We run the robotics course at a technical college, and I want our own workshop to build a small rover that students drive over Wi-Fi while an action camera films from it. We'd make about 20 a year with bench tools, and broken bits should be easy to remake. Parts should stay under 100 euros a rover, without the camera. The camera is 59 x 41 x 30 mm, about 150 g in its waterproof housing. That has the usual two 3 mm lugs, 15 mm round at the end, for an M5 thumbscrew. The view should swing 180 degrees by remote, 90 to each side. Tilt can be set by hand, at least 15 degrees back and 60 down.

It has to fit our storage trays with the camera upright and looking ahead: 180 mm long, 110 wide, 145 high, cables included. Keep it under 600 g ready to drive. It lives indoors on smooth dry floors, up to 35 °C, with ramps up to 5 degrees, and 0.15 m/s on the flat is enough. Students are rough: expect a hand leaning straight down on the head with 50 N, a 20 N hit when the front meets a door sill, a 20 N sideways knock on a wheel rim, and bumps that load the camera sideways with five times its weight.

It should run on ordinary shop-bought cells, at least 30 minutes of driving per set. One switch, reachable without touching the wheels, must stop all motion even when a computer's USB lead is plugged in. Our exercises are written for Uno-type boards, so keep that processor, outline and pin grid. Leave students somewhere to try a small circuit without soldering.

---

**What the course asks of it**

The camera is a quarter of the allowed mass and sits on top, so balance and height drive the layout. Twenty rovers at 100 euros are 2,000 euros a year, which doesn't pay for a set of moulds. Printed PLA suits that budget, lets the workshop remake a broken piece, and copes with 35 °C.

**Where the masses go**

| Choice | Taken | Alternative | Why it loses |
|---|---|---|---|
| Running gear | two driven wheels, one ball | four driven wheels | two more servos and wheels add about 108 g: 643 g |
| Camera | in a nose hung ahead of the deck | same turntable box standing on the deck | lifts it 44 − 21.2 = 22.8 mm: 151 mm high |
| Cell size | eight AAA | eight AA, about 23 g each | adds 92 g: 627 g |
| Cell count | eight AAA, 12 V | six, 9 V | about 15 W at most when fresh, against 13.5 W for stalled servos before converter loss |

The drive servos lie on their sides, back to back with 4.6 mm between them, and their shafts carry the wheels directly. That makes 93 mm over the wheels. The head weighs about 0.16 kg at x = 65 mm and the rest 0.375 kg near x = 11, so the centre of mass lies (0.16 × 65 + 0.375 × 11)/0.535 = 27 mm ahead of the axle. The third support must therefore be in front. The ball stands at x = 73, just ahead of the pan axis, and carries 5.2 N × 27/73 = 1.9 N.

**Driving, panning and tilting**

| Axis | Needed | Available |
|---|---|---|
| Each wheel, 5° ramp | (0.46 N slope + 0.5 N ball drag) × 29 mm / 2 = 0.014 N m | 0.11 N m rated, 0.34 peak |
| Pan, 5° ramp, camera down | 0.15 × 9.81 × 32 mm × sin 5° = 0.004 N m | 0.06 N m rated |
| Tilt, by hand | 0.15 × 9.81 × 33 mm = 0.049 N m | thumbscrew friction on four faces; about 8 N on them does it, once the screw has closed the gaps |

At 370 degrees a second and 58 mm over the tyre, the rover makes 0.19 m/s. Continuous-rotation servos hold their own gears, bearings and drivers, so no motor driver or axle bearing is bought.

**A turntable that takes a hand**

A 9 g servo alone would carry 50 N on its horn and shaft. So the camera mount's sole runs 0.2 mm above a round face on the servo lid, and both are 35 mm across. A lean closes the gap and passes through lid, servo ears and box. A cone carries the face where it overhangs the lid, and a screw through each servo ear holds the lid down. Of the 50 N, 50 × 65/73 = 45 N then goes down through the ball, and little bends the nose joint.

The mount has three prongs for the housing's lugs, the middle one 3 mm thick and the outer ones 4. A sideways bump of 8 N, 32 mm above the hinge, bends their roots to about 3.5 MPa. A heel stops the backward tilt at 18°, before the housing reaches the battery; forward it goes to 73.5°.

**Ball against sill**

The 12 mm ball turns directly in a printed cup. Stiff sides carry it, and two fingers about 14 mm long only keep it in. Snapping it in bends each finger 0.35 mm: 1.5 × 1.7 × 0.35/14² = 0.5% strain. The fingers lie about 0.2 mm behind the sides, so a sill 6 mm high or more meets the sides first. A 20 N hit gives about 2 MPa in the neck, and 255 N mm / 17 mm³ = 15 MPa in the 2.1 mm plate above it.

Two smooth feet on arms of the same piece stand 1 mm off the floor, 101 mm ahead of the axle and 40 mm to each side. They catch the rover under a leaning hand and meet a sill before the cup does; only what passes between them still reaches the cup. The arms run toward the plate's screw. With 50 N on one foot, its arm sees 50 × 38/144 = 13 MPa, the screw 50 × 38/26 = 73 N, and the plate beside the screw 73 × 4/13 = 22 MPa. Printed PLA breaks near 50 MPa along its layers and about half that across them.

**Power, switch and wiring**

The controller keeps the Uno's ATmega328P, outline and pin grid but is our own board, since the servos need a 5 V, 3 A rail. That rail hangs on the battery alone, behind the slide switch. USB feeds only the logic, so switching off stops the wheels with a computer connected. The switch sits on the open rear edge between the two plugs, clear of the wheels.

A 170-point breadboard sits on four supports, 1 mm above the header pins, for students' circuits. The Wi-Fi module stands behind it on stiff jumpers. The pan servo's body is fixed, so no cable crosses a moving joint.

**Pieces and how they are made**

| Piece | Material | Process and what it asks |
|---|---|---|
| Chassis | PLA | printed deck down; legs and posts grow upward |
| Servo box | PLA | printed on its flat underside; nut pockets get bridged roofs |
| Servo lid | PLA | printed roof down; pocket opens upward |
| Ball holder | PLA | printed plate down in 0.15 mm layers for a smooth seat; arms solid, feet grow upward |
| Battery clamp | PLA | printed upright; layers run round the holder |
| Camera mount | PLA | printed sole down, prongs solid; the sole keeps its full width down to the bed |
| Wheels, 2 | PLA | printed inner face down; horn pocket on top |
| Controller | FR4, 1.6 mm | two-layer board, soldered |

Bought: servos with horns, O-ring tyres 50 x 3, ball, cells and holder, breadboard and its supports, radio, jumpers, the board's components, thumbscrew with M5 cap nut, and small screws and nuts. Brass inserts take the board, clamp and ball-holder screws.

**Building and servicing**

1. Melt in the inserts; screw down the battery clamp and the finished controller.
2. Push the drive servos up into their bays and bolt the ears.
3. Build the nose: lock nuts, ball holder, ball, pan servo, lid. Bolt it to the chassis posts from above. One spigot places it; the other stands in a slot and sets only its heading, so scatter between prints doesn't jam it.
4. Fit the turntable; its centre screw goes in through the middle prong. Then fit wheels, battery, breadboard, radio and camera.

To change cells, pull the holder up out of its clamp. A drive servo drops out downward once its wheel, four screws and plug are off.

**Check against the brief**

- Size: met; about 177 x 93 x 128 mm, feet and cable loops included.
- Mass: met on estimate, 535 g; weigh the first one.
- Camera fit: met, with 3.2 mm gaps for the 3 mm lugs.
- Pan 180°: not assured. The horn fits in steps of 8.6°, so the controller trims up to 4.3°, and the servo must still reach both ends. That takes up to 180 + 2 × 4.3 = 188.6°, but it's sold with 180°: one with more travel has to be chosen.
- Tilt: met, 18° back and 73.5° forward.
- Speed: met, 0.19 m/s. Ramp: torque is ample, grip to be tested. Backing up with the camera down, the tyres carry about 2.4 N and need a friction of 1.2/2.4 = 0.5; if they slip, softer ones must be found. It should stand on about 9° in the worst pose, an estimate to be tested.
- 50 N lean: strength met by calculation with the hand over the pan axis; the lid, bridging the servo's ears, sees 300 N mm / 55 mm³ = 5 MPa. Balance met by calculation with the camera upright, at any pan, except on the lens port's outer corner. That axis lies 0.5 mm outside the line from left tyre to ball, and without the feet a hand about 2 mm further left would tip the rover. On the housing's end the furthest lean is 65 + 34 = 99 mm forward, with the camera turned sideways. The feet's gap and the give in their arms let the rover pitch by 1.4/28 = 0.05, which carries a hand 128 mm up to 99 + 6.4 = 105.4 mm. That tips with 50 × (105.4 − 101) = 220 N mm, against 5.2 × (101 − 30) = 370 N mm from the rover's weight. To the left it is about 50 × 1.8 = 90 N mm against 5.2 × 38 = 200 N mm. Balance missed on the port's outer corner, √(23² + 32²) = 39 mm from the pan axis: turned forward it gives 50 × (65 + 39 + 6 − 101) = 450 N mm, and turned left about 50 × (1.8 + 5) = 340 N mm, and either tips the rover. Balance missed too with the camera tilted forward by more than about 25° looking ahead (16° on the port's front edge), or about 10° when turned halfway to a side, where the latch's corner lies √(22² + 30²) = 37 mm from the pan axis: right down it reaches 65 + 61 = 126 mm, and the tray has no room for fixed feet that long. Feet that fold out, or another hold, have to be worked out and aren't in the model. A lean on the port's corner also pulls the servo's shaft upward with 50 × (39 − 17.5)/17.5 = 61 N; a lid face of 22 mm would make that 50 × (39 − 11)/11 = 127 N. With the camera tilted forward and turned right, the feet still hold a lean about 5 + 43 = 48 mm from the pan axis, which pulls with 50 × (48 − 17.5)/17.5 = 87 N. Both are still to be tested; if the shaft gives, the mount needs a lip hooked under the lid's face. Without the lip, the face's rim carries up to 50 + 87 = 137 N, which gives about 137 × 10.3/100 = 14 MPa where it leaves the lid.
- Sill hit: met by calculation. One foot taking all 20 N sees 20 × 8.2/34 = 5 MPa at its root, its arm 20 × 36/72 = 10 MPa and the plate by its screw 20 × 19/24 = 16 MPa; the cup passes too.
- Camera bump: to be tested. The printed pieces are lightly stressed, but the bump levers the pan servo's shaft upward with about 20 N, which such a lip would also take.
- Wheel knock: to be tested. At the rim's edge the spokes see about 14 MPa, but the servo's plastic shaft sees 20 × 27.1/14 = 39 MPa, and acetal yields near 60. If it bends, a metal shaft is needed.
- 30 minutes: to be tested. At 0.5 A and an assumed 0.5 Ah, a set lasts an hour.
- Ordinary cells, switch, Uno processor and pattern, solderless circuits: met; the switch and processor rest on the board layout still to be made.
- Wi-Fi driving: not shown. The radio is wired in, but firmware and board layout have yet to be made.
- 35 °C: met for the air, as PLA softens near 60 °C; a hot car would soften PLA. The bays of hard-worked servos have to be measured, and printed in PETG if they come close.
- 20 a year with bench tools: met; nothing needs tooling.
- 100 euros: not costed; a priced parts list has to settle it. Printing, hobby servos and the hand-set tilt serve it.

Weak spots, still open: tilted forward by more than about 18°, the camera leads the feet and meets a wall first. About 5.2 × 27/110 = 1.3 N there lifts the front, and the wheels can push harder than that, so the fold-out feet must lead it there too. The cup clears the floor by only 3.5 mm and the feet by 1 mm. A 5° ramp rises 28 × tan 5° = 2.4 mm between feet and ball, so at its start the feet slide in the ball's place. On half-used cells, stalled servos sag while the logic runs on.

design.py (build123d, millimetres) builds the pieces and their assembly, and ends with product, the parts list, where each made piece names the folder of its shop programs. Its other words: bodies: what moves as one, the first standing still; joins: how the copies of a body hold; joints: a tree, each at 0 in the pose drawn; holds_by: the pair that keeps a setting, or hand, or load; stops: copies that meet at the end of a range; rolls: how it runs on the floor; cables: drawn only; order: each copy with the way it comes from, and how far; show: about six seconds of the product at work; slack: loose by nature, but captive; along: threaded on before the wire is fixed; in_place: wound, tied or threaded where it sits; yearly: how many are made in a year; spec: the ratings, loads, sizes and flows of such a product; drives: what moves each axis; tools: tool points with their payload. Part 1 of 3:

FILE: design.py
"""Printed camera rover: two servo-driven wheels, a ball caster and an action camera on a pan servo."""
import math

from build123d import *

# x runs forward and y to the left; the origin lies on the floor under the middle of the axle.

# ---- Axes
AXLE_Z = 29
WHEEL_FACE_Y = 46.5  # outer face of each wheel
PAN_X, PAN_Y = 65, 5.3  # the pan servo lies centred across the nose, so its shaft stands to the left
PAN_POSE = -21
PAN_SWEEP = 180  # half to each side; the horn is set in steps of 8.6 degrees, and the controller trims the middle and the ends
TILT_Z = 64.8
TILT_BACK, TILT_FORWARD = 18, 73.5  # the housing meets the mount's heel and the disc's front screw; the whole pan is free at every tilt
BALL_X, BALL_D = 73, 12

# ---- Fasteners
M3_HOLE = 3.4
M3_NUT_AF, M3_NUT_H = 5.5, 2.4
M3_COLLAR_D, M3_COLLAR_H = 5.2, 1.6  # round a lock nut's nylon ring
NUT_PLAY = 0.35
INSERT_D, INSERT_L = 4, 4  # heat-set inserts
INSERT_HEAD_D, INSERT_HEAD_T = 5.5, 0.5  # the controller stands on the heads of its three
M2_NUT_AF, M2_NUT_H = 4, 1.6
PILOT_2 = 1.6  # for 2 mm tapping screws
PILOT_1_6, CLEAR_1_6 = 1.2, 1.9
CLEAR_2 = 2.3
HEAD_2 = 4.2
LEAD_IN = 0.4
LAYER, MOUNT_LAYER = 0.3, 0.25  # of the print; the horn's pocket is ten of the mount's layers deep
PILOT_PLAY = 0.2  # on the diameter of what locates a printed piece
GRIP = 0.02  # interference of bought splines and contacts

# ---- Drive servo, standard size; heights count from the underside of its ears
SERVO_L, SERVO_W = 41.3, 20.4
SERVO_AXIS = 10.3  # from the nearer end of the case
SERVO_MID = SERVO_L / 2 - SERVO_AXIS
SERVO_UP, SERVO_DOWN = 9.5, 26.7
SERVO_EARS, SERVO_EAR_T = 54.5, 2.5
SERVO_HOLES = (48, 10)
SERVO_COLLAR_D, SERVO_COLLAR_TOP = 13, 10.8
SERVO_SPLINE_D, SERVO_TEETH, SERVO_SPLINE_TOP = 5.9, 25, 14.3
SERVO_LEAD_Z = -23
SERVO_SEAT_Y = 29
HORN_D, HORN_T = 20.4, 2.4
HORN_TOP = WHEEL_FACE_Y - SERVO_SEAT_Y
HORN_HUB_D, HORN_WEB = 9, 0.9
HORN_SCREW_R = 7.2
HORN_SPARE_HOLES = ((7.6, 25), (8.1, -25))  # radius and angle beside each screw hole

# ---- Wheel
WHEEL_D, WHEEL_T = 54.2, 5.4
RIM_BORE, HUB_D = 40.8, 24.2
SPOKES, SPOKE_W, WEB_W, WEB_T = 3, 3.2, 8, 1.8
SPOKE_PHASE = -3
TYRE_CORD = 3
TYRE_R = AXLE_Z - TYRE_CORD / 2
HORN_PLAY = 0.3
WHEEL_HEAD_SINK = 1.2  # the screws bite the horn's whole thickness and end just under its face

# ---- Chassis
DECK_Z, DECK_T = 44, 4.5
DECK_REAR, DECK_FRONT, DECK_HALF = -21, 30.5, 38.5
LEG_FRONT, LEG_INNER_Y, LEG_BOTTOM = 41.2, 25, 19.4
EAR_WINDOW, SERVO_BAY = 55.2, 42.2
EAR_NUT_SINK = 1.5
SHELF_REAR, SHELF_HALF = -30, 30  # carries the controller's tail
LUG_D = 7.6
LEAD_RELIEF = 1.8  # grooves under the controller's solder joints
JACK_RELIEF = 4.6  # width of the groove under the power jack's centre and switch tabs
REST_POCKET = 3  # depth of the holes in which the tips of the breadboard's rests locate the controller
NOSE_HALF, SLOT_HALF = 11.5, 3.5
POST_REAR, POST_FRONT, POST_SEAT_Z = SERVO_MID + SERVO_BAY / 2, 40, 30.2
POST_SCREWS = [((POST_REAR + POST_FRONT) / 2, side * (NOSE_HALF + SLOT_HALF) / 2) for side in (-1, 1)]
SPIGOT_D, SPIGOT_H = 5.6, 1.8  # each post enters the nose
SPIGOT_SLOT = 0.4  # the left seat is this much longer across the nose, and takes up the scatter of the posts' distance

# ---- Pan servo, 9 g; heights count from the underside of its ears
MICRO_L, MICRO_W = 22.4, 12
MICRO_UP, MICRO_DOWN = 6.8, 15.6
MICRO_EARS, MICRO_EAR_T, MICRO_HOLES = 32.2, 2.4, 27.8
MICRO_COLLAR_D, MICRO_COLLAR_TOP = 11.4, 10.5
MICRO_SPLINE_D, MICRO_TEETH, MICRO_SPLINE_TOP = 4.8, 21, 13.8
MICRO_LEAD_Z = -12.5
ARM_REACH, ARM_T, ARM_TOP, ARM_HUB_D = 18.3, 1.5, 15, 7
ARM_ROOT_W, ARM_TIP_W = 6, 4
ARM_SCREW_R, ARM_HOLE_PITCH = 12.6, 3
CROSS_REACH, CROSS_W = 8.5, 4  # the horn's short arms

# ---- Servo box, lid and ball holder
NOSE_Z, BOX_TOP = 21.2, 37.1
BOX_L, BOX_W = 33, 16
BOX_POCKET = (12.7, 23.3)
BOX_NOTCH = 3.6
LEAD_WAY, LEAD_GROOVE = M2_NUT_AF + NUT_PLAY, 3.8  # window for the lead and the lid's nut
LID_NUT_Z, LID_SCREW_Z = 29, 42.8  # both seats lie on whole layers
NOSE_FLOOR = 4.5  # between the ribs
NOSE_SCREW_X, NOSE_NUT_SINK = 51, 2.7
NOSE_TIP, NOSE_SKIRT, NOSE_BROW = 82.5, 1.5, 14
RIB_END_W = 2  # the ribs grow thin toward the box
LID_W, LID_H, LID_ROOF = 14.4, 12, 1.5
TABLE_D, TABLE_T, TABLE_CONE = 35, 1.8, 4.8  # the lid's round thrust face, as wide as the camera mount; a cone carries its overhang
LID_LIFT, LID_PLAY = 0.3, 0.6  # the lid bears on the servo's ears, just clear of the box
LID_Z = BOX_TOP + LID_LIFT
PLATE_T = 2.1
TAB_REAR, TAB_FRONT, TAB_HALF = 48, 63.5, 18
CUP_D, CUP_Z, CUP_RIM_Z, CUP_NECK_D = 16, 7.4, 3.5, 12.4
CUP_PLAY = 0.2
CUP_CORE = 7.2  # width of the solid seat between the two fingers
FINGER_W, FINGER_T, FINGER_GAP, FINGER_TOP = 4, 1.7, 0.8, 17.6  # each springs 0.35 over 14 of length, a strain of 0.5%
FINGER_REACH = 7.3  # from the ball's centre: the fingers lie back between the cup's stiff sides, which meet a sill first
CUP_SLIT, CUP_SLIT_TOP = 1, 11.5
FOOT_X, FOOT_Y, FOOT_D, FOOT_GAP = 101, 40, 7, 1  # the feet catch the rover when a hand leans on the head
FOOT_ARM, FOOT_ROOT = (6, 12), (56.5, 4.4)  # width and height of each arm, and where it starts beside the plate's screw

# ---- Camera mount; the prongs mate with the GoPro two-lug standard
DISC_D, DISC_T = 35, 2.1
DISC_Z = BOX_TOP + ARM_TOP
THRUST_GAP = 0.2  # a push or a knock closes it, and the lid then carries the mount
SOLE_H = DISC_Z - (LID_Z + LID_H + THRUST_GAP)  # the disc reaches this far down round the horn, at its full width
PRONG_D, PRONG_HALF, PRONG_MID, PRONG_GAP = 15, 8.7, 3, 3.2
PRONG_ROOT = 2.1
PRONG_BORE = 5.4
HEEL_REACH, HEEL_T = 14.5, 1.5  # ends the backward tilt early: a plain three-prong mount has no heel, and goes on to 35 or 40 degrees, where the housing meets the battery
BOSS_L, BOSS_END_D = 4.2, 12.4  # holds the cap nut
M5_NUT_AF = 8
CRUSH_AF, CRUSH_D, CRUSH_L = 7.9, 1.2, 3.4  # ribs in the boss grip the cap nut
KNOB_D, KNOB_L, STEM_D = 18.8, 10.5, 8.6
KNOB_END = 42.5
KNOB_RECESS = (7, 1.5)
KNOB_SCOOPS, KNOB_PHASE = 4, 35
STUD_L = 22.5

# ---- Camera and housing; the origin lies on the tilt axis, x along the line of sight
CAM_W, CAM_H, CAM_REAR, CAM_FRONT, CAM_FACE_T = 59, 41, -10, 10.6, 3.2
CAM_Z = 32.2
LENS_Y, LENS_Z, LENS_D, LENS_FRONT = 15.5, 40.2, 22, 19.3
LCD_Y, LCD_Z, LCD_SIZE = -17, 37.4, (14, 16)
LAMP_Y, LAMP_Z, LAMP_SIZE = -26, 48.5, (1.6, 2.4)  # the status lamp's window
CASE_W, CASE_H, CASE_FRONT, CASE_WALL = 66, 45.6, 13, 2
FLANGE_W, FLANGE_H, FLANGE_REAR, FLANGE_FRONT = 68, 48.6, -11.5, -4
DOOR_T, SEAL_L = 2.8, 4.8
KNUCKLE_D, KNUCKLE_Z = 4, 6.4
KNUCKLE_L, KNUCKLE_GAP, HINGE_PIN_D = 8, 36, 1.6
PORT_Y, PORT_Z, PORT_SIZE, PORT_FRONT = 13, 39.8, (38, 32), 23
BEZEL_REAR, BEZEL_RIM = 15.5, 2.7
LUG_T = 3
BUTTON_D, BUTTON_BOSS_D, BUTTON_BOSS_H, BUTTON_T = 10.4, 13, 3.3, 1.3
BUTTON_PAD_D, BUTTON_PAD_H, BUTTON_DRAIN = 16, 0.8, 2
BUTTONS = [  # shutter, mode and settings: place on the housing, and the way that each faces
    ((1.7, -20.7, CAM_Z + CASE_H / 2), (0, 0, 1)),
    ((CASE_FRONT, -21, 22), (1, 0, 0)),
    ((-1.5, -CASE_W / 2, 20.6), (0, -1, 0)),
]
LATCH_REAR, LATCH_FRONT, LATCH_HALF, LATCH_TOP = -16.6, 12, 30, 63
LATCH_BAR_FRONT, LATCH_EDGE_Y = -7.2, -10
LATCH_SEAT_Y, LATCH_PIN_D, LATCH_HOOK = (-6, 24), 0.9, 2.6

# ---- Controller, on the Arduino Uno R3 outline and pin grid; places count from its rear right corner
PITCH = 2.54
BOARD_T = 1.6
BOARD_X, BOARD_Y, BOARD_Z = -39.9, -37.2, DECK_Z + INSERT_HEAD_T
BOARD_TOP = BOARD_Z + BOARD_T
BOARD_OUTLINE = [(0, 0), (66.04, 0), (66.04, 2.54), (68.58, 5.08), (68.58, 37.97), (66.04, 40.51), (66.04, 51.82), (64.52, 53.34), (0, 53.34)]
BOARD_CORNER_R = 1
BOARD_HOLES, BOARD_HOLE_D = [(13.97, 2.54), (66.04, 7.62), (66.04, 35.56), (15.24, 50.8)], 3.2
HEADERS = {  # first pin, columns, rows
    "power": ((27.94, 2.54), 8, 1),
    "analog": ((50.8, 2.54), 6, 1),
    "digital low": ((45.72, 50.8), 8, 1),
    "digital high": ((18.8, 50.8), 10, 1),
    "servo low": ((45.72, 41.91), 8, 3),
    "servo high": ((28.96, 41.91), 6, 3),
    "sensor": ((46.99, 6.35), 6, 3),
    "program": ((63.63, 25.4), 2, 3),
}
PIN, PIN_HOLE, PIN_TAIL = 0.64, 1, 2.8
CONTACT = PIN - GRIP
SOCKET_H, BAR_H, STRIP_W = 8.5, 2.5, 2.5
JACK_AT, JACK_FRONT, JACK_AXIS = (11.9, 11), -13.7, 6.5  # takes a 5.5 x 2.1 barrel plug
JACK_TABS = [(0, 0, 90), (-6, 0, 90), (-3, -4.7, 0)]  # centre, sleeve, switch: place and way of the slot
JACK_SLOT = (3, 1)
USB_AT, USB_PEGS = (4.8, 41), 2.2  # takes a USB mini-B plug
SWITCH_AT, SWITCH_SIZE, SWITCH_PITCH = (4.3, 26), (12.7, 8, 6.9), 4.7  # on the open rear edge, between the two plugs
SWITCH_LEVER, SWITCH_TRAVEL, SWITCH_HOLE = (4, 4, 3), 4, 1.6
RESET_AT, RESET_SIZE, RESET_AXIS = (21.4, 3.6), (7.2, 3.6, 7.5), 4.2
RESET_FACE, RESET_PITCH, RESET_LEGS = -2.6, 4.5, (7, 2.5)
SPARE_PADS = (63.63, 14.5)  # two rows of four bare holes, for I2C and serial leads
BULK_AT, BULK_D, BULK_PITCH, BULK_H, BULK_HOLE = (35, 20), 6.3, 2.5, 8, 0.8
RESTS = [(20, 11.5), (20, 34), (57, 17), (57, 34)]  # snap-in supports carry the breadboard 1 above the header pins
REST_H, REST_TOP_D, REST_TOP_T, REST_D = 9.5, 8, 1, 4.8
REST_HOLE, REST_BARB_D, REST_TIP = 3.2, 3.9, 2.6

# ---- Breadboard, radio and plugs
BREAD_SIZE = (45.5, 34.5, 8.5)
BREAD_X, BREAD_Y, BREAD_Z = -1.3, -15.9, BOARD_TOP + REST_H
BREAD_COLUMNS, BREAD_ROWS = 17, 5
RADIO_SIZE = (1, 14.4, 24.8)
RADIO_AT, RADIO_LEAN = (-24, -2, 90.9), (13, 11, 0)
RADIO_PIN_Z = -1.6
RADIO_COLUMN, RADIO_ROWS = 1, (3, 4, 5)  # three holes of one strip, over the left rear rest
SOCKET_PLUG_L, PIN_PLUG_L = 14, 11
JUMPER_D, CRIMP_L = 1.4, 3
PLUG_D, PLUG_BODY, PLUG_TAIL, PLUG_BEND = 10, 3, 14.5, 24
PLUG_ROOT = (1.8, 0, 2.2)

# ---- Battery
CELL_D, CELL_L, CELL_PITCH, CELLS_A_SIDE = 10.3, 44.3, 11, 4
CELL_BAY = 10.6  # takes the largest IEC LR03 cell
HOLDER_L, HOLDER_W, HOLDER_H = 52.5, 22, 47
HOLDER_WALL, HOLDER_SPINE, HOLDER_EDGE_W, HOLDER_RIDGE = 1.5, 0.9, 16, (7, 0.8)
HOLDER_LIP = 0.15
HOLDER_X, HOLDER_Y = -2.7, 29.2
STUD_H = 0.5
SPRING_L = HOLDER_L - 2 * HOLDER_WALL - CELL_L - STUD_H
CLAMP_WALL, CLAMP_END, CLAMP_FLOOR, CLAMP_H, CLAMP_LIP = 1.5, 2, 2.1, 24, 1.6
CLAMP_BAND = 11
CLAMP_PLAY = 0.2
CLAMP_BARB, CLAMP_BARB_L, CLAMP_BARB_Z = 0.8, 16, 12.3  # reach with the cell pushed against the spine and the holder against the lips; 0.3 is left on the thinnest LR03 cell
CLAMP_NOTCH = (3, 6.5)  # the corner that the thumbscrew's knob swings through; open down to the floor, it leaves the barb's wall free to spring
CLAMP_WEB = (6.5, 0.9)  # width and thickness of the strip of floor on which the barb's wall springs
CLAMP_RELIEF = 6  # height of the step that clears the left wheel
CLAMP_SCREWS = [(HOLDER_X + side * 11, 33) for side in (-1, 1)]
HOLDER_Z = DECK_Z + CLAMP_FLOOR

UP = (Align.CENTER, Align.CENTER, Align.MIN)
DOWN = (Align.CENTER, Align.CENTER, Align.MAX)
BOARD_SCREWS = [(BOARD_X + x, BOARD_Y + y) for x, y in BOARD_HOLES[:3]]
WHEEL_SCREWS = [(HORN_SCREW_R, 0), (0, HORN_SCREW_R), (-HORN_SCREW_R, 0), (0, -HORN_SCREW_R)]
ARM_SCREWS = [(-ARM_SCREW_R, 0), (ARM_SCREW_R, 0)]
EAR_HOLES = [(SERVO_MID + i * SERVO_HOLES[0] / 2, j * SERVO_HOLES[1] / 2) for i in (-1, 1) for j in (-1, 1)]


def block(x0, x1, y0, y1, z0, z1, mode=Mode.ADD):
    """A box between two corners, in the part that is being built."""
    with Locations(((x0 + x1) / 2, (y0 + y1) / 2, (z0 + z1) / 2)):
        Box(abs(x1 - x0), abs(y1 - y0), abs(z1 - z0), mode=mode)


def post(d, z0, z1, places=((0, 0),), mode=Mode.ADD):
    """Upright cylinders, in the part that is being built."""
    with Locations(*[(x, y, (z0 + z1) / 2) for x, y in places]):
        Cylinder(d / 2, abs(z1 - z0), mode=mode)


def seat(d, depth):
    """A blind round seat with a chamfered mouth, below each of the current locations."""
    CounterSinkHole(d / 2, d / 2 + 0.3, depth, counter_sink_angle=90)


def bridged(hole, span, layer):
    """A slot and then a square, one layer each, above the current locations: a pocket's roof prints round a hole in straight bridges."""
    Box(hole, span, layer, align=UP, mode=Mode.SUBTRACT)
    Box(hole, hole, 2 * layer, align=UP, mode=Mode.SUBTRACT)


def lead_in(size, z, place=(0, 0), depth=LEAD_IN):
    """A 45 degree chamfer round the mouth of a rectangular pocket that opens upward at height z."""
    with BuildSketch(Plane.XY.offset(z), mode=Mode.PRIVATE) as mouth:
        with Locations(place):
            Rectangle(size[0] + 2 * depth, size[1] + 2 * depth)
    return extrude(mouth.sketch, amount=-depth, taper=45, mode=Mode.PRIVATE)


def polar(r, angle):
    return r * math.cos(math.radians(angle)), r * math.sin(math.radians(angle))


def spline_points(d, teeth):
    """The outline of a servo's serrated shaft."""
    return [polar(d / 2 - 0.25 * (k % 2), 180 * k / teeth) for k in range(2 * teeth)]


def grid(columns, rows, first=(0, 0)):
    """Pin places on the 2.54 grid, column by column."""
    return [(first[0] + i * PITCH, first[1] + j * PITCH) for i in range(columns) for j in range(rows)]


def header_pins(name):
    first, columns, rows = HEADERS[name]
    return grid(columns, rows, first)


SWITCH_PINS = [(SWITCH_AT[0], SWITCH_AT[1] + k * SWITCH_PITCH) for k in (-1, 0, 1)]
RESET_PINS = [(side * RESET_PITCH / 2, 0) for side in (-1, 1)] + [(side * RESET_LEGS[0] / 2, RESET_LEGS[1]) for side in (-1, 1)]
RESET_HOLES = [(RESET_AT[0] + x, RESET_AT[1] + y) for x, y in RESET_PINS]
SPARE_HOLES = grid(2, 4, SPARE_PADS)
BULK_PINS = [(BULK_AT[0], BULK_AT[1] + k * BULK_PITCH / 2) for k in (1, -1)]


# ======================================================================== printed pieces
def make_chassis():
    under = DECK_Z - DECK_T
    with BuildPart() as chassis:
        with BuildSketch(Plane.XY.offset(under)):  # deck
            with Locations(((DECK_REAR + DECK_FRONT) / 2, 0)):
                Rectangle(DECK_FRONT - DECK_REAR, 2 * DECK_HALF)
            with Locations((DECK_REAR, 0)):
                Rectangle(2 * (DECK_REAR - SHELF_REAR), 2 * SHELF_HALF)
            with Locations((DECK_FRONT, 0)):
                Rectangle(POST_FRONT - DECK_FRONT, 2 * NOSE_HALF, align=(Align.MIN, Align.CENTER))
        extrude(amount=DECK_T)
        with BuildSketch(Plane.XY.offset(DECK_Z)):  # lug for the controller's rear screw
            with Locations(BOARD_SCREWS[0]):
                Circle(LUG_D / 2)
                Rectangle(LUG_D, LUG_D, align=(Align.MIN, Align.CENTER))
                Rectangle(LUG_D, LUG_D, align=(Align.CENTER, Align.MIN))
                Rectangle(LUG_D, LUG_D, align=(Align.MIN, Align.MIN))
        extrude(amount=-DECK_T)
        for side in (-1, 1):
            block(DECK_REAR, LEG_FRONT, side * LEG_INNER_Y, side * DECK_HALF, LEG_BOTTOM, DECK_Z)  # side frame
            for length, y in ((EAR_WINDOW, SERVO_SEAT_Y), (SERVO_BAY, LEG_INNER_Y)):
                block(SERVO_MID - length / 2, SERVO_MID + length / 2, side * y, side * DECK_HALF, LEG_BOTTOM, under, Mode.SUBTRACT)
            with BuildSketch(Plane.XZ.offset(-side * LEG_INNER_Y)):
                with Locations(*[(x, AXLE_Z + z) for x, z in EAR_HOLES]):
                    Circle(M3_HOLE / 2)
            extrude(amount=side * (LEG_INNER_Y - SERVO_SEAT_Y), mode=Mode.SUBTRACT)
            with BuildSketch(Plane.XZ.offset(-side * LEG_INNER_Y)):  # pockets keep the ears' nuts from turning
                with Locations(*[(x, AXLE_Z + z) for x, z in EAR_HOLES]):
                    RegularPolygon((M3_NUT_AF + NUT_PLAY) / 2, 6, major_radius=False, rotation=30)
            extrude(amount=-side * EAR_NUT_SINK, mode=Mode.SUBTRACT)
            block(POST_REAR, POST_FRONT, side * SLOT_HALF, side * NOSE_HALF, POST_SEAT_Z, under)  # post on the nose
        fillet(chassis.edges().filter_by(Axis.Z).group_by(Axis.X)[-1], 0.5)
        bay_mouth = chassis.edges().filter_by(Axis.Y).group_by(Axis.Z)[0]
        chamfer(bay_mouth.filter_by_position(Axis.X, SERVO_MID - SERVO_BAY / 2 - 1, SERVO_MID + SERVO_BAY / 2 + 1), LEAD_IN)
        post(SPIGOT_D, POST_SEAT_Z - SPIGOT_H, POST_SEAT_Z, POST_SCREWS)
        chamfer(chassis.edges().filter_by(GeomType.CIRCLE).filter_by(lambda edge: abs(edge.radius - SPIGOT_D / 2) < 0.01).group_by(Axis.Z)[0], 0.3)
        post(M3_HOLE, POST_SEAT_Z - SPIGOT_H, DECK_Z, POST_SCREWS, Mode.SUBTRACT)
        post(INSERT_D, under, DECK_Z, BOARD_SCREWS + CLAMP_SCREWS, Mode.SUBTRACT)
        with Locations(*[(BOARD_X + x, BOARD_Y + y, DECK_Z) for x, y in RESTS]):
            seat(REST_BARB_D + 2 * PILOT_PLAY, REST_POCKET)
        with BuildSketch(Plane.XY.offset(DECK_Z)):  # room for the solder joints
            for pins in [*map(header_pins, HEADERS), RESET_HOLES[:2], RESET_HOLES[2:], BULK_PINS]:
                (x0, y0), (x1, y1) = min(pins), max(pins)
                with Locations((BOARD_X + (x0 + x1) / 2, BOARD_Y + (y0 + y1) / 2)):
                    Rectangle(x1 - x0 + PITCH, y1 - y0 + PITCH)
            with Locations((BOARD_X + JACK_AT[0], BOARD_Y + JACK_AT[1])):
                SlotCenterPoint(Vector(JACK_TABS[2][:2]) / 2, JACK_TABS[2][:2], JACK_RELIEF)
        extrude(amount=-LEAD_RELIEF, mode=Mode.SUBTRACT)
    return chassis.part


def make_wheel():
    """The inner face lies on z = 0."""
    floor, groove = WHEEL_T - HORN_T, TYRE_R - TYRE_CORD / 2
    flat = TYRE_CORD / 2 * math.tan(math.radians(22.5))  # half the groove's floor; its flanks lie at 45 degrees
    mouth = flat + WHEEL_D / 2 - groove
    with BuildPart() as wheel:
        with BuildSketch(Plane.XZ):  # rim
            Polygon((RIM_BORE / 2, 0), (WHEEL_D / 2, 0), (WHEEL_D / 2, WHEEL_T / 2 - mouth), (groove, WHEEL_T / 2 - flat),
                    (groove, WHEEL_T / 2 + flat), (WHEEL_D / 2, WHEEL_T / 2 + mouth), (WHEEL_D / 2, WHEEL_T), (RIM_BORE / 2, WHEEL_T), align=None)
        revolve(axis=Axis.Z)
        post(HUB_D, 0, WHEEL_T)
        for width, height in ((WEB_W, WEB_T), (SPOKE_W, WHEEL_T)):  # each spoke is a rib on a flat web
            with PolarLocations(0, SPOKES, SPOKE_PHASE):
                Box(RIM_BORE / 2 + 1, width, height, align=(Align.MIN, Align.CENTER, Align.MIN))
        post(HORN_D + HORN_PLAY, floor, WHEEL_T, mode=Mode.SUBTRACT)
        chamfer(wheel.edges().filter_by(GeomType.CIRCLE).group_by(Axis.Z)[-1].sort_by(SortBy.RADIUS)[0], 0.3)
        post(HORN_HUB_D + HORN_PLAY, 0, floor, mode=Mode.SUBTRACT)
        post(CLEAR_2, 0, floor, WHEEL_SCREWS, Mode.SUBTRACT)
        with BuildSketch():  # the heads lie in slots that open into the bore
            with PolarLocations(HORN_SCREW_R / 2, len(WHEEL_SCREWS)):
                SlotCenterToCenter(HORN_SCREW_R, HEAD_2)
        extrude(amount=WHEEL_HEAD_SINK, mode=Mode.SUBTRACT)
    return wheel.part


def make_servo_box():
    """The nose: a pocket for the pan servo, two ribs back to the chassis' posts, and a rounded prow."""
    rear, front = PAN_X - BOX_W / 2, PAN_X + BOX_W / 2
    seat_d, seat_depth = SPIGOT_D + PILOT_PLAY, SPIGOT_H + 0.3
    with BuildPart() as box:
        with BuildSketch(Plane.XY.offset(NOSE_Z)):
            with Locations((PAN_X, 0)):
                RectangleRounded(BOX_W, BOX_L, 0.5)
        extrude(amount=BOX_TOP - NOSE_Z)
        with BuildSketch(Plane.XZ):  # ribs
            Polygon((POST_REAR, NOSE_Z), (rear, NOSE_Z), (rear, BOX_TOP), (POST_FRONT + 0.3, POST_SEAT_Z), (POST_REAR, POST_SEAT_Z), align=None)
        extrude(amount=NOSE_HALF, both=True)
        with BuildSketch(Plane.XY.offset(NOSE_Z + NOSE_FLOOR)):
            Polygon((POST_REAR, -SLOT_HALF), (POST_FRONT, -SLOT_HALF), (rear, RIB_END_W - NOSE_HALF), (rear, NOSE_HALF - RIB_END_W),
                    (POST_FRONT, SLOT_HALF), (POST_REAR, SLOT_HALF), align=None)
        extrude(amount=BOX_TOP - NOSE_Z, mode=Mode.SUBTRACT)
        extrude(prow(NOSE_Z), amount=NOSE_SKIRT)
        with BuildSketch(Plane.XY.offset(BOX_TOP), mode=Mode.PRIVATE) as brow:
            with Locations((front + 0.3, 0)):
                RectangleRounded(BOX_W / 2, 2 * NOSE_BROW, 1, align=(Align.MAX, Align.CENTER))
        loft([prow(NOSE_Z + NOSE_SKIRT), brow.sketch], ruled=True)
        with Locations((PAN_X, 0, BOX_TOP)):
            Box(*BOX_POCKET, BOX_TOP - NOSE_Z, align=DOWN, mode=Mode.SUBTRACT)
            Box(BOX_NOTCH, BOX_L / 2, BOX_NOTCH, align=(Align.CENTER, Align.MAX, Align.MAX), mode=Mode.SUBTRACT)
        add(lead_in(BOX_POCKET, BOX_TOP, (PAN_X, 0)), mode=Mode.SUBTRACT)
        block(PAN_X - LEAD_WAY / 2, PAN_X + LEAD_WAY / 2, 0, BOX_L / 2, NOSE_Z, LID_NUT_Z, Mode.SUBTRACT)  # the lead leaves here
        block(PAN_X - LEAD_GROOVE / 2, PAN_X + LEAD_GROOVE / 2, 0, MICRO_HOLES / 2 - 1, NOSE_Z, BOX_TOP, Mode.SUBTRACT)  # and slides down here
        post(CLEAR_2, LID_NUT_Z, BOX_TOP, [(PAN_X, MICRO_HOLES / 2)], Mode.SUBTRACT)
        post(PILOT_2, NOSE_Z + 3, BOX_TOP, [(PAN_X, -MICRO_HOLES / 2)], Mode.SUBTRACT)
        post(M3_HOLE, NOSE_Z, POST_SEAT_Z, POST_SCREWS, Mode.SUBTRACT)
        with Locations((*POST_SCREWS[0], POST_SEAT_Z)):  # the right post's spigot places the nose
            seat(seat_d, seat_depth)
        with BuildSketch(Plane.XY.offset(POST_SEAT_Z)):  # the left one stands in a slot and sets only its heading
            with Locations(POST_SCREWS[1]):
                SlotCenterToCenter(SPIGOT_SLOT, seat_d, rotation=90)
        extrude(amount=-seat_depth, mode=Mode.SUBTRACT)
        chamfer(box.edges(Select.LAST).group_by(Axis.Z)[-1], 0.3)
        with BuildSketch(Plane.XY.offset(NOSE_Z)):  # the ball holder's plate shuts the nuts into these pockets
            with Locations(*POST_SCREWS):
                RegularPolygon((M3_NUT_AF + NUT_PLAY) / 2, 6, major_radius=False)
        extrude(amount=NOSE_NUT_SINK, mode=Mode.SUBTRACT)
        with Locations(*[(x, y, NOSE_Z + NOSE_NUT_SINK) for x, y in POST_SCREWS]):
            bridged(M3_HOLE, M3_NUT_AF + NUT_PLAY, LAYER)
        post(INSERT_D, NOSE_Z, NOSE_Z + NOSE_FLOOR, [(NOSE_SCREW_X, 0)], Mode.SUBTRACT)
    return box.part


def prow(z):
    """The round outline of the nose's tip, at height z."""
    with BuildSketch(Plane.XY.offset(z), mode=Mode.PRIVATE) as outline:
        with Locations((NOSE_TIP, 0)):
            RectangleRounded(2 * NOSE_HALF, 2 * NOSE_HALF, NOSE_HALF - 0.3, align=(Align.MAX, Align.CENTER))
    return outline.sketch


def make_servo_lid():
    """Covers the pan servo, clamps its ears and backs the camera mount; its rim lies on z = 0, centred on the box."""
    ears = MICRO_EAR_T - LID_LIFT
    with BuildPart() as lid:
        with BuildSketch():
            RectangleRounded(LID_W, BOX_L, 0.5)
        extrude(amount=LID_H)
        chamfer(lid.edges().group_by(Axis.Z)[-1], LEAD_IN)
        post(TABLE_D, LID_H - TABLE_T, LID_H, [(0, PAN_Y)])
        with Locations((0, PAN_Y, LID_H - TABLE_T)):
            Cone(LID_W / 2 - 1, TABLE_D / 2, TABLE_CONE, align=DOWN)
        Box(MICRO_W + LID_PLAY, MICRO_L + LID_PLAY, LID_H - LID_ROOF, align=UP, mode=Mode.SUBTRACT)
        Box(MICRO_W + LID_PLAY, BOX_L, ears, align=UP, mode=Mode.SUBTRACT)
        block(-BOX_NOTCH / 2, BOX_NOTCH / 2, -BOX_L / 2, 0, 0, ears + 0.6, Mode.SUBTRACT)
        post(ARM_HUB_D + 1, 0, LID_H, [(0, PAN_Y)], Mode.SUBTRACT)
        for side in (-1, 1):  # a screw through each ear holds the lid
            post(CLEAR_2, 0, LID_H, [(0, side * MICRO_HOLES / 2)], Mode.SUBTRACT)
            block(-HEAD_2 / 2 - 0.2, HEAD_2 / 2 + 0.2, side * MICRO_L / 2, side * BOX_L / 2, LID_SCREW_Z - LID_Z, LID_H, Mode.SUBTRACT)
    return lid.part


def make_ball_holder():
    """A tie plate under the nose, with two feet and the slit cup: its stiff sides carry the ball, and two long fingers keep it in."""
    under, front = NOSE_Z - PLATE_T, NOSE_TIP - NOSE_HALF
    with BuildPart() as holder:
        with BuildSketch(Plane.XY.offset(under)):
            with Locations(((POST_REAR + front) / 2, 0)):
                Rectangle(front - POST_REAR, 2 * NOSE_HALF)
            with Locations(((TAB_REAR + TAB_FRONT) / 2, 0)):
                Rectangle(TAB_FRONT - TAB_REAR, 2 * TAB_HALF)
        extrude(amount=PLATE_T)
        extrude(prow(under), amount=PLATE_T)
        with Locations((BALL_X, 0, CUP_Z)):
            Sphere(CUP_D / 2)
        post(CUP_NECK_D, CUP_Z, under, [(BALL_X, 0)])
        post(CUP_D, CUP_Z - CUP_D, CUP_RIM_Z, [(BALL_X, 0)], Mode.SUBTRACT)
        with Locations((BALL_X, 0, BALL_D / 2)):
            Sphere(BALL_D / 2 + CUP_PLAY, mode=Mode.SUBTRACT)
        with BuildSketch(Plane.XY.offset(CUP_RIM_Z)):  # the ball passes the sides freely
            with Locations((BALL_X, 0)):
                Circle(BALL_D / 2 + CUP_PLAY - 0.05)
                Rectangle(CUP_D, FINGER_W, mode=Mode.SUBTRACT)
        extrude(amount=BALL_D / 2 - CUP_RIM_Z, mode=Mode.SUBTRACT)
        with BuildSketch(Plane.XZ):  # room behind the fingers
            with Locations((BALL_X, CUP_Z)):
                Circle(CUP_D / 2 - FINGER_T)
                Rectangle(CUP_NECK_D - 2 * FINGER_T, FINGER_TOP - CUP_Z, align=(Align.CENTER, Align.MIN))
                Rectangle(CUP_CORE, 2 * FINGER_TOP, mode=Mode.SUBTRACT)
        extrude(amount=FINGER_W / 2, both=True, mode=Mode.SUBTRACT)
        with BuildSketch(Plane.XZ):  # their outer faces lie back
            with Locations((BALL_X, BALL_D / 2)):
                Rectangle(2 * CUP_D, BALL_D)
                Circle(FINGER_REACH, mode=Mode.SUBTRACT)
                Rectangle(2 * FINGER_REACH, BALL_D, align=(Align.CENTER, Align.MIN), mode=Mode.SUBTRACT)
        extrude(amount=(FINGER_W + FINGER_GAP) / 2, both=True, mode=Mode.SUBTRACT)
        with Locations((BALL_X, 0, FINGER_TOP)):  # gaps beside them
            with GridLocations(CUP_CORE + CUP_D / 2, FINGER_W + FINGER_GAP, 2, 2):
                Box(CUP_D / 2, FINGER_GAP, FINGER_TOP, align=DOWN, mode=Mode.SUBTRACT)
        with Locations((BALL_X, 0, CUP_SLIT_TOP)):
            with GridLocations(0, CUP_CORE + CUP_D / 2, 1, 2):
                Box(CUP_SLIT, CUP_D / 2, CUP_SLIT_TOP, align=DOWN, mode=Mode.SUBTRACT)
        with BuildSketch(Plane.XY.offset(NOSE_Z)):  # the feet's arms
            for side in (-1, 1):
                SlotCenterPoint(((FOOT_ROOT[0] + FOOT_X) / 2, side * (FOOT_ROOT[1] + FOOT_Y) / 2), (FOOT_X, side * FOOT_Y), FOOT_ARM[0])
        extrude(amount=-FOOT_ARM[1])
        post(FOOT_D, FOOT_GAP, NOSE_Z, [(FOOT_X, -FOOT_Y), (FOOT_X, FOOT_Y)])
        fillet(holder.edges().group_by(Axis.Z)[0], FOOT_D / 2 - 0.5)  # rounded to slide
        post(M3_HOLE, under, NOSE_Z, [(NOSE_SCREW_X, 0)], Mode.SUBTRACT)
        with Locations(*[(x, y, NOSE_Z) for x, y in POST_SCREWS]):  # the lock nuts' collars locate the plate
            seat(M3_COLLAR_D + PILOT_PLAY, PLATE_T)
    return holder.part


def horn_outline(z, play=0):
    """The pan horn's cross, at height z."""
    tip, end, root = ARM_REACH - ARM_TIP_W / 2, (ARM_TIP_W + play) / 2, (ARM_ROOT_W + play) / 2
    with BuildSketch(Plane.XY.offset(z), mode=Mode.PRIVATE) as outline:
        Polygon((-tip, -end), (0, -root), (tip, -end), (tip, end), (0, root), (-tip, end), align=None)
        with GridLocations(2 * tip, 0, 2, 1):
            Circle(end)
        SlotOverall(2 * CROSS_REACH + play, CROSS_W + play, rotation=90)
    return outline.sketch


def make_camera_mount():
    """The face that bears on the horn lies on z = 0; the thumbscrew runs along y."""
    pivot = TILT_Z - DISC_Z
    heel = pivot + (Rot(0, -TILT_BACK, 0) * KNUCKLE_PLACE).position.Z - KNUCKLE_D / 2  # the door's hinge lands here
    with BuildPart() as mount:
        post(DISC_D, -SOLE_H, DISC_T)
        chamfer(mount.edges().group_by(Axis.Z)[-1], LEAD_IN)
        extrude(horn_outline(0, HORN_PLAY), amount=-SOLE_H, mode=Mode.SUBTRACT)  # the pocket keys the horn
        post(ARM_HUB_D + HORN_PLAY, -SOLE_H, 0, mode=Mode.SUBTRACT)
        with BuildSketch(Plane.XZ):
            with Locations((0, pivot)):
                Circle(PRONG_D / 2)
                Rectangle(PRONG_D, pivot, align=(Align.CENTER, Align.MAX))
        extrude(amount=PRONG_HALF, both=True)
        with Locations(Location((0, PRONG_HALF, pivot), (-90, 0, 0))):  # boss for the nut
            Cone(PRONG_D / 2 - 0.1, BOSS_END_D / 2, BOSS_L, align=UP)
        with BuildSketch(Plane.YZ):  # a 45 degree gusset carries the boss in printing, and leaves the prong's root free to flex
            Polygon((PRONG_HALF, pivot - BOSS_END_D / 2 - BOSS_L), (PRONG_HALF + BOSS_L, pivot - BOSS_END_D / 2), (PRONG_HALF + BOSS_L, pivot), (PRONG_HALF, pivot), align=None)
        extrude(amount=BOSS_END_D / 3, both=True)
        for side in (-1, 1):
            block(-PRONG_D, PRONG_D, side * PRONG_MID / 2, side * (PRONG_MID / 2 + PRONG_GAP), DISC_T + PRONG_ROOT, pivot + PRONG_D, Mode.SUBTRACT)
        tips = mount.edges().filter_by(GeomType.CIRCLE).filter_by_position(Axis.Y, 1 - PRONG_HALF, PRONG_HALF - 1).filter_by_position(Axis.Z, pivot, pivot + PRONG_D)
        chamfer(tips, 0.3)  # leads the housing's lugs in
        with BuildSketch(Plane.XZ.offset(-PRONG_HALF)):  # heel on the left prong
            Polygon((1 - PRONG_D / 2, heel), (-HEEL_REACH, heel), (-HEEL_REACH, heel - HEEL_T), (1 - PRONG_D / 2, heel - HEEL_T - HEEL_REACH + PRONG_D / 2 - 1), align=None)
        extrude(amount=PRONG_HALF - PRONG_MID / 2 - PRONG_GAP - 0.3)
        with Locations(Location((0, 0, pivot), (90, 0, 0))):
            Cylinder(PRONG_BORE / 2, DISC_D, mode=Mode.SUBTRACT)
        with BuildSketch(Plane.XZ.offset(-PRONG_HALF)):
            with Locations((0, pivot)):
                RegularPolygon((M5_NUT_AF + NUT_PLAY) / 2, 6, major_radius=False, rotation=30)
        extrude(amount=-BOSS_L, mode=Mode.SUBTRACT)
        with BuildSketch(Plane.XZ.offset(-PRONG_HALF)):  # crush ribs
            with Locations((0, pivot)):
                with PolarLocations((CRUSH_AF + CRUSH_D) / 2, 6):
                    Circle(CRUSH_D / 2)
        extrude(amount=-CRUSH_L)
        post(CLEAR_2, 0, DISC_T, mode=Mode.SUBTRACT)  # the centre screw clamps disc and horn to the servo's shaft
        post(HEAD_2 + 0.2, DISC_T, pivot + PRONG_D, mode=Mode.SUBTRACT)  # and goes in through the middle prong
        post(CLEAR_1_6, 0, DISC_T, ARM_SCREWS, Mode.SUBTRACT)
        with Locations(Rot(0, 0, 45)):
            bridged(CLEAR_2, ARM_HUB_D + 2 * CLEAR_2, MOUNT_LAYER)
        with Locations(*ARM_SCREWS):
            bridged(CLEAR_1_6, ARM_ROOT_W, MOUNT_LAYER)
    return mount.part


def make_battery_clamp():
    """A band round the holder, with a barb that clicks over the lowest cell; the origin lies under the holder's middle."""
    x, y = HOLDER_L / 2 + CLAMP_PLAY, HOLDER_W / 2 + CLAMP_PLAY
    wall = y + CLAMP_PLAY  # all the play across lies on the barb's side, so that it takes nothing off the catch
    tip, outer = CLAMP_BARB - CELL_D - HOLDER_SPINE / 2, DECK_HALF - HOLDER_Y
    waist = CLAMP_H - CLAMP_BAND
    with BuildPart() as clamp:
        with BuildSketch():
            RectangleRounded(2 * (x + CLAMP_END), 2 * (y + CLAMP_WALL), 1)
            with Locations((0, -CLAMP_PLAY)):
                Rectangle(2 * x, 2 * y, mode=Mode.SUBTRACT)
            Rectangle(2 * (x - CLAMP_LIP), HOLDER_W, align=(Align.CENTER, Align.MIN), mode=Mode.SUBTRACT)  # open toward the wheel
        extrude(amount=CLAMP_H)
        block(-x, x, -wall, outer, 0, CLAMP_WEB[1])
        block(-x, x, CLAMP_WEB[0] - y, outer, 0, CLAMP_FLOOR)
        add(lead_in((2 * x, 2 * y), CLAMP_H, (0, -CLAMP_PLAY)), mode=Mode.SUBTRACT)
        with BuildSketch(Plane.YZ):  # barb, with a ramp each way
            Polygon((-wall, CLAMP_BARB_Z + 4), (-wall, CLAMP_BARB_Z - wall - tip), (tip, CLAMP_BARB_Z), (tip, CLAMP_BARB_Z + 0.6), align=None)
        extrude(amount=CLAMP_BARB_L / 2, both=True)
        with BuildSketch(Plane.YZ):
            Polygon((outer, 0), (outer + 4, 0), (outer + 4, CLAMP_RELIEF + 4), (outer, CLAMP_RELIEF), align=None)
        extrude(amount=HOLDER_L, both=True, mode=Mode.SUBTRACT)
        with Locations((x + CLAMP_END, -y - CLAMP_WALL, CLAMP_FLOOR)):
            Box(*CLAMP_NOTCH, CLAMP_H, align=(Align.MAX, Align.MIN, Align.MIN), mode=Mode.SUBTRACT)
        with Locations((-x - CLAMP_END, -y - CLAMP_WALL)):  # the rear corner under the band is cut away at 45 degrees
            Cylinder(waist, CLAMP_FLOOR, align=UP, mode=Mode.SUBTRACT)
            with Locations((0, 0, CLAMP_FLOOR)):
                Cone(waist, 0, waist, align=UP, mode=Mode.SUBTRACT)
        with Locations(*[(sx - HOLDER_X, sy - HOLDER_Y, CLAMP_FLOOR) for sx, sy in CLAMP_SCREWS]):
            CounterSinkHole(M3_HOLE / 2, 6.8 / 2, counter_sink_angle=90)
    return clamp.part


# ======================================================================== controller
def make_controller():
    with BuildPart() as board:
        with BuildSketch() as outline:
            Polygon(*BOARD_OUTLINE, align=None)
            fillet(outline.vertices(), BOARD_CORNER_R)
            with Locations(*BOARD_HOLES):
                Circle(BOARD_HOLE_D / 2, mode=Mode.SUBTRACT)
            with Locations(*RESTS):
                Circle(REST_HOLE / 2, mode=Mode.SUBTRACT)
            with Locations(*[pin for name in HEADERS for pin in header_pins(name)], *RESET_HOLES, *SPARE_HOLES):
                Circle(PIN_HOLE / 2, mode=Mode.SUBTRACT)
            with Locations(*SWITCH_PINS):
                Circle(SWITCH_HOLE / 2, mode=Mode.SUBTRACT)
            with Locations((USB_AT[0], USB_AT[1] - USB_PEGS), (USB_AT[0], USB_AT[1] + USB_PEGS)):
                Circle(PIN_HOLE / 2, mode=Mode.SUBTRACT)
            with Locations(*BULK_PINS):
                Circle(BULK_HOLE / 2, mode=Mode.SUBTRACT)
            with Locations(*[Location((JACK_AT[0] + x, JACK_AT[1] + y), turn) for x, y, turn in JACK_TABS]):
                SlotOverall(*JACK_SLOT, mode=Mode.SUBTRACT)
        extrude(amount=BOARD_T)
    return board.part


def make_socket_strip(count):
    """Stands on z = 0 with its first pin at the origin."""
    pins = grid(count, 1)
    with BuildPart() as strip:
        block(-PITCH / 2, (count - 0.5) * PITCH, -STRIP_W / 2, STRIP_W / 2, 0, SOCKET_H)
        with Locations(*pins):
            Box(PIN, PIN, PIN_TAIL, align=DOWN)
        with Locations(*[(x, y, SOCKET_H) for x, y in pins]):
            Box(CONTACT, CONTACT, 6.5, align=DOWN, mode=Mode.SUBTRACT)
            Box(2 * PIN, 2 * PIN, 0.5, align=DOWN, mode=Mode.SUBTRACT)
    return strip.part


def make_header_bar(columns):
    with BuildPart() as bar:
        block(-PITCH / 2, (columns - 0.5) * PITCH, -PITCH / 2, 2.5 * PITCH, 0, BAR_H)
        with Locations(*grid(columns, 3)):
            Box(CONTACT, CONTACT, BAR_H, align=UP, mode=Mode.SUBTRACT)
    return bar.part


def make_header_pin():
    with BuildPart() as pin:
        block(-PIN / 2, PIN / 2, -PIN / 2, PIN / 2, -PIN_TAIL, SOCKET_H)
    return pin.part


def make_power_jack():
    with BuildPart() as jack:
        block(JACK_FRONT, JACK_FRONT + 3.5, -4.5, 4.5, 0, 11)
        block(JACK_FRONT, 0.8, -4.5, 4.5, 0, JACK_AXIS)
        with Locations(Location((JACK_FRONT, 0, JACK_AXIS), (0, 90, 0))):
            Cylinder(4.1, 0.8 - JACK_FRONT, align=UP)
            Cylinder(5.5 / 2, 9.5, align=UP, mode=Mode.SUBTRACT)
            Cylinder(2.1 / 2, 9.5, align=UP)
    return jack.part


def make_power_jack_tabs():
    with BuildPart() as tabs:
        with Locations(*[Location((x, y), turn) for x, y, turn in JACK_TABS]):
            Box(2.3, 0.9, PIN_TAIL, align=DOWN)
        with Locations((*JACK_TABS[2][:2], 0)):
            Box(2.4, 0.4, 4.5, align=UP)
        with Locations(Location((0.8, 0, JACK_AXIS), (0, 90, 0))):  # the centre pin's rivet
            Cylinder(2, 0.4, align=UP)
    return tabs.part


def make_usb_socket():
    with BuildPart() as usb:
        with BuildSketch(Plane.YZ.offset(3)) as shell:
            Polygon((-3.2, 0), (3.2, 0), (3.9, 1.6), (3.9, 4), (-3.9, 4), (-3.9, 1.6), align=None)
            fillet(shell.vertices(), 0.5)
        extrude(amount=-9)
        with BuildSketch(Plane.YZ.offset(-6)):
            Polygon((-2.9, 0.4), (2.9, 0.4), (3.5, 1.7), (3.5, 3.6), (-3.5, 3.6), (-3.5, 1.7), align=None)
            with Locations((0, 2.4)):
                Rectangle(5, 1.2, mode=Mode.SUBTRACT)
        extrude(amount=6, mode=Mode.SUBTRACT)
        post(0.9, -1, 0, [(0, -USB_PEGS), (0, USB_PEGS)])
    return usb.part


def make_switch_frame():
    """The lever points to -y."""
    long, deep, high = SWITCH_SIZE
    with BuildPart() as frame:
        Box(long, deep, high, align=UP)
        with Locations((0, 0, high / 2)):
            Box(SWITCH_LEVER[0] + SWITCH_TRAVEL, deep / 2, high - 2, align=(Align.CENTER, Align.MAX, Align.CENTER), mode=Mode.SUBTRACT)
        with GridLocations(SWITCH_PITCH, 0, 3, 1):
            Box(1.2, 0.8, PIN_TAIL, align=DOWN)
    return frame.part


def make_switch_slider():
    deep, high = SWITCH_SIZE[1:]
    wide, out, thick = SWITCH_LEVER
    with BuildPart() as slider:
        with Locations((0, 0, high / 2)):
            Box(wide + SWITCH_TRAVEL, deep / 2 - 0.5, high - 2, align=(Align.CENTER, Align.MAX, Align.CENTER))
        with Locations((SWITCH_TRAVEL / 2, 0, high / 2)):
            Box(wide, deep / 2 + out, thick, align=(Align.CENTER, Align.MAX, Align.CENTER))
    return slider.part


RESET_FRONT = Location((0, RESET_FACE, RESET_AXIS), (90, 0, 0))


def make_reset_frame():
    """An angled tactile switch; its contact pins lie on the x axis and its button points to -y."""
    wide, deep, high = RESET_SIZE
    with BuildPart() as frame:
        block(-wide / 2, wide / 2, RESET_FACE, RESET_FACE + deep, 0, high)
        for side in (-1, 1):  # the cheeks of its bracket
            block(side * (wide / 2 - 0.4), side * wide / 2, 0, RESET_LEGS[1] + 0.6, 0, high - 1)
        with Locations(*RESET_PINS):
            Box(0.4, 0.7, PIN_TAIL, align=DOWN)
        with Locations(RESET_FRONT):
            Cylinder(1.75, 1.5, align=DOWN, mode=Mode.SUBTRACT)
            with GridLocations(4.4, 4.4, 2, 2):  # staked pegs hold its cover
                Cylinder(0.5, 0.3, align=UP)
    return frame.part


def make_reset_button():
    with BuildPart() as button:
        with Locations(RESET_FRONT):
            Cylinder(1.75, 3)
    return button.part


def make_rest():
    """A snap-in board support with a flat top; its shoulder lies on z = 0."""
    shank, barb = REST_HOLE / 2 - 0.05, -BOARD_T - 0.05
    with BuildPart() as rest:
        with BuildSketch(Plane.XZ):
            Polygon((0, REST_H), (0, barb - REST_TIP), (shank - 0.4, barb - REST_TIP), (REST_BARB_D / 2, barb - 0.4), (REST_BARB_D / 2, barb), (shank, barb), (shank, 0),
                    (REST_D / 2, 0), (REST_D / 2, REST_H - REST_TOP_T), (REST_TOP_D / 2, REST_H - REST_TOP_T), (REST_TOP_D / 2, REST_H), align=None)
        revolve(axis=Axis.Z)
        block(-0.6, 0.6, -REST_D, REST_D, barb - REST_TIP, REST_H / 2, Mode.SUBTRACT)
    return rest.part


def make_bulk_capacitor():
    with BuildPart() as capacitor:
        post(BULK_D, 0, BULK_H)
        fillet(capacitor.edges().group_by(Axis.Z)[-1], 0.4)
        post(0.6, -PIN_TAIL, 0, [(0, -BULK_PITCH / 2), (0, BULK_PITCH / 2)])
    return capacitor.part

# ======================================================================== servos
def make_drive_servo_case():
    """The ears' underside lies on z = 0 and the output on the z axis; the longer end points to -x."""
    with BuildPart() as case:
        with BuildSketch(Plane.XY.offset(-SERVO_DOWN)):
            with Locations((-SERVO_MID, 0)):
                RectangleRounded(SERVO_L, SERVO_W, 1.2)
        extrude(amount=SERVO_DOWN + SERVO_UP)
        fillet(case.edges().group_by(Axis.Z)[-1], 1)
        for z in (-2.5, 5 - SERVO_DOWN):  # seams of gear cover, body and lid
            with BuildSketch(Plane.XY.offset(z)):
                with Locations((-SERVO_MID, 0)):
                    Rectangle(SERVO_L + 1, SERVO_W + 1)
                    RectangleRounded(SERVO_L - 0.5, SERVO_W - 0.5, 1, mode=Mode.SUBTRACT)
            extrude(amount=0.3, mode=Mode.SUBTRACT)
        with BuildSketch():
            with Locations((-SERVO_MID, 0)):
                RectangleRounded(SERVO_EARS, SERVO_W - 2, 1.5)
            with Locations(*[(-x, y) for x, y in EAR_HOLES]):
                Circle(2, mode=Mode.SUBTRACT)
        extrude(amount=SERVO_EAR_T)
        with BuildSketch(Plane.XZ):  # ribs on the ears
            with Locations((-SERVO_MID, SERVO_EAR_T)):
                Trapezoid(SERVO_EARS - 2, 2, 20, align=(Align.CENTER, Align.MIN))
        extrude(amount=0.7, both=True)
        post(SERVO_COLLAR_D, SERVO_UP, SERVO_COLLAR_TOP)
        post(10, SERVO_UP, SERVO_COLLAR_TOP - 0.5, [(-9, 0)])  # over the middle gears
        post(SERVO_SPLINE_D + 0.2, SERVO_COLLAR_TOP - 4, SERVO_COLLAR_TOP, mode=Mode.SUBTRACT)
        with Locations((-SERVO_MID, 0, -SERVO_DOWN)):  # the four long case screws lie sunk
            with GridLocations(SERVO_L - 5.4, SERVO_W - 5.4, 2, 2):
                Cylinder(1.8, 1, align=UP, mode=Mode.SUBTRACT)
        block(SERVO_AXIS, SERVO_AXIS + 2, -3, 3, SERVO_LEAD_Z - 1.5, SERVO_LEAD_Z + 1.2)  # the lead's grommet
    return case.part


def make_drive_servo_output():
    with BuildPart() as output:
        post(SERVO_SPLINE_D, SERVO_COLLAR_TOP - 4, SERVO_COLLAR_TOP)
        with BuildSketch(Plane.XY.offset(SERVO_COLLAR_TOP)):
            Polygon(*spline_points(SERVO_SPLINE_D, SERVO_TEETH), align=None)
        extrude(amount=SERVO_SPLINE_TOP - SERVO_COLLAR_TOP)
        post(3, SERVO_SPLINE_TOP - 6.5, SERVO_SPLINE_TOP, mode=Mode.SUBTRACT)
    return output.part


def make_round_horn():
    """In the drive servo's coordinates."""
    with BuildPart() as horn:
        post(HORN_D, HORN_TOP - HORN_T, HORN_TOP)
        post(HORN_HUB_D, SERVO_COLLAR_TOP + 0.4, HORN_TOP)
        with BuildSketch(Plane.XY.offset(SERVO_COLLAR_TOP)):
            Polygon(*spline_points(SERVO_SPLINE_D - 2 * GRIP, SERVO_TEETH), align=None)
        extrude(amount=SERVO_SPLINE_TOP - SERVO_COLLAR_TOP, mode=Mode.SUBTRACT)
        post(3.2, SERVO_SPLINE_TOP, HORN_TOP, mode=Mode.SUBTRACT)
        post(6.2, SERVO_SPLINE_TOP + HORN_WEB, HORN_TOP, mode=Mode.SUBTRACT)
        with BuildSketch(Plane.XY.offset(HORN_TOP)):  # a shallow ring round the centre
            Circle(HORN_HUB_D / 2 + 0.4)
            Circle(HORN_HUB_D / 2 - 0.4, mode=Mode.SUBTRACT)
        extrude(amount=-0.3, mode=Mode.SUBTRACT)
        post(PILOT_2, HORN_TOP - HORN_T, HORN_TOP, WHEEL_SCREWS, Mode.SUBTRACT)
        post(1.3, HORN_TOP - HORN_T, HORN_TOP, [polar(r, 90 * k + angle) for k in range(4) for r, angle in HORN_SPARE_HOLES], Mode.SUBTRACT)
    return horn.part


def make_pan_servo_case():
    """The ears' underside lies on z = 0 and the output on the z axis; the longer end points to -y."""
    with BuildPart() as case:
        with BuildSketch(Plane.XY.offset(-MICRO_DOWN)):
            with Locations((0, -PAN_Y)):
                RectangleRounded(MICRO_W, MICRO_L, 0.6)
        extrude(amount=MICRO_DOWN + MICRO_UP)
        with BuildSketch():
            with Locations((0, -PAN_Y)):
                Rectangle(MICRO_W - 0.2, MICRO_EARS)
                with GridLocations(0, MICRO_HOLES, 1, 2):
                    Circle(CLEAR_2 / 2, mode=Mode.SUBTRACT)
                with GridLocations(0, MICRO_HOLES + 3, 1, 2):
                    Rectangle(1.2, 3, mode=Mode.SUBTRACT)
        extrude(amount=MICRO_EAR_T)
        post(MICRO_COLLAR_D, MICRO_UP, MICRO_COLLAR_TOP)
        post(5.6, MICRO_UP, MICRO_COLLAR_TOP, [(0, -6)])  # over the middle gears
        post(MICRO_SPLINE_D + 0.2, MICRO_COLLAR_TOP - 3, MICRO_COLLAR_TOP, mode=Mode.SUBTRACT)
    return case.part


def make_pan_servo_output():
    with BuildPart() as output:
        post(MICRO_SPLINE_D, MICRO_COLLAR_TOP - 3, MICRO_COLLAR_TOP)
        with BuildSketch(Plane.XY.offset(MICRO_COLLAR_TOP)):
            Polygon(*spline_points(MICRO_SPLINE_D, MICRO_TEETH), align=None)
        extrude(amount=MICRO_SPLINE_TOP - MICRO_COLLAR_TOP)
        post(2, MICRO_SPLINE_TOP - 5.5, MICRO_SPLINE_TOP, mode=Mode.SUBTRACT)
    return output.part


def make_pan_horn():
    """In the pan servo's coordinates."""
    with BuildPart() as horn:
        post(ARM_HUB_D, MICRO_COLLAR_TOP + 0.5, ARM_TOP)
        extrude(horn_outline(ARM_TOP), amount=-ARM_T)
        post(PILOT_1_6, ARM_TOP - ARM_T, ARM_TOP, [(side * (ARM_SCREW_R + k * ARM_HOLE_PITCH), 0) for side in (-1, 1) for k in range(-2, 2)], Mode.SUBTRACT)
        with BuildSketch(Plane.XY.offset(MICRO_COLLAR_TOP)):
            Polygon(*spline_points(MICRO_SPLINE_D - 2 * GRIP, MICRO_TEETH), align=None)
        extrude(amount=MICRO_SPLINE_TOP - MICRO_COLLAR_TOP, mode=Mode.SUBTRACT)
        post(2.2, MICRO_SPLINE_TOP, ARM_TOP, mode=Mode.SUBTRACT)
    return horn.part


# ======================================================================== camera
def frame_face(x, size, radius, y=0, z=CAM_Z):
    """A rounded rectangle across the line of sight."""
    with BuildSketch(Plane.YZ.offset(x), mode=Mode.PRIVATE) as outline:
        with Locations((y, z)):
            RectangleRounded(*size, radius)
    return outline.sketch


def less(size, rim):
    return size[0] - 2 * rim, size[1] - 2 * rim


BUTTON_PLACES = [Plane(origin=at, z_dir=way).location for at, way in BUTTONS]
LENS_PLACE = Plane(origin=(CAM_FRONT, LENS_Y, LENS_Z), x_dir=(0, 1, 0), z_dir=(1, 0, 0))
KNUCKLE_PLACE = Location((FLANGE_REAR, 0, KNUCKLE_Z), (90, 0, 0))
LATCH_PIN_PLACE = Location((6, sum(LATCH_SEAT_Y) / 2, CAM_Z + (CASE_H + FLANGE_H) / 4), (90, 0, 0))
LATCH_HOOK_PLACE = Location((FLANGE_REAR - DOOR_T, 0, CAM_Z + FLANGE_H / 2 - LATCH_HOOK))


def make_camera_body():
    with BuildPart() as body:
        extrude(frame_face(CAM_REAR, (CAM_W, CAM_H), 3), amount=CAM_FRONT - CAM_FACE_T - CAM_REAR)
        fillet(body.edges().group_by(Axis.X)[0], 1.2)
        extrude(frame_face(CAM_REAR, (CAM_W - 12, CAM_H - 10), 1.5), amount=0.4, mode=Mode.SUBTRACT)  # rear display
    return body.part
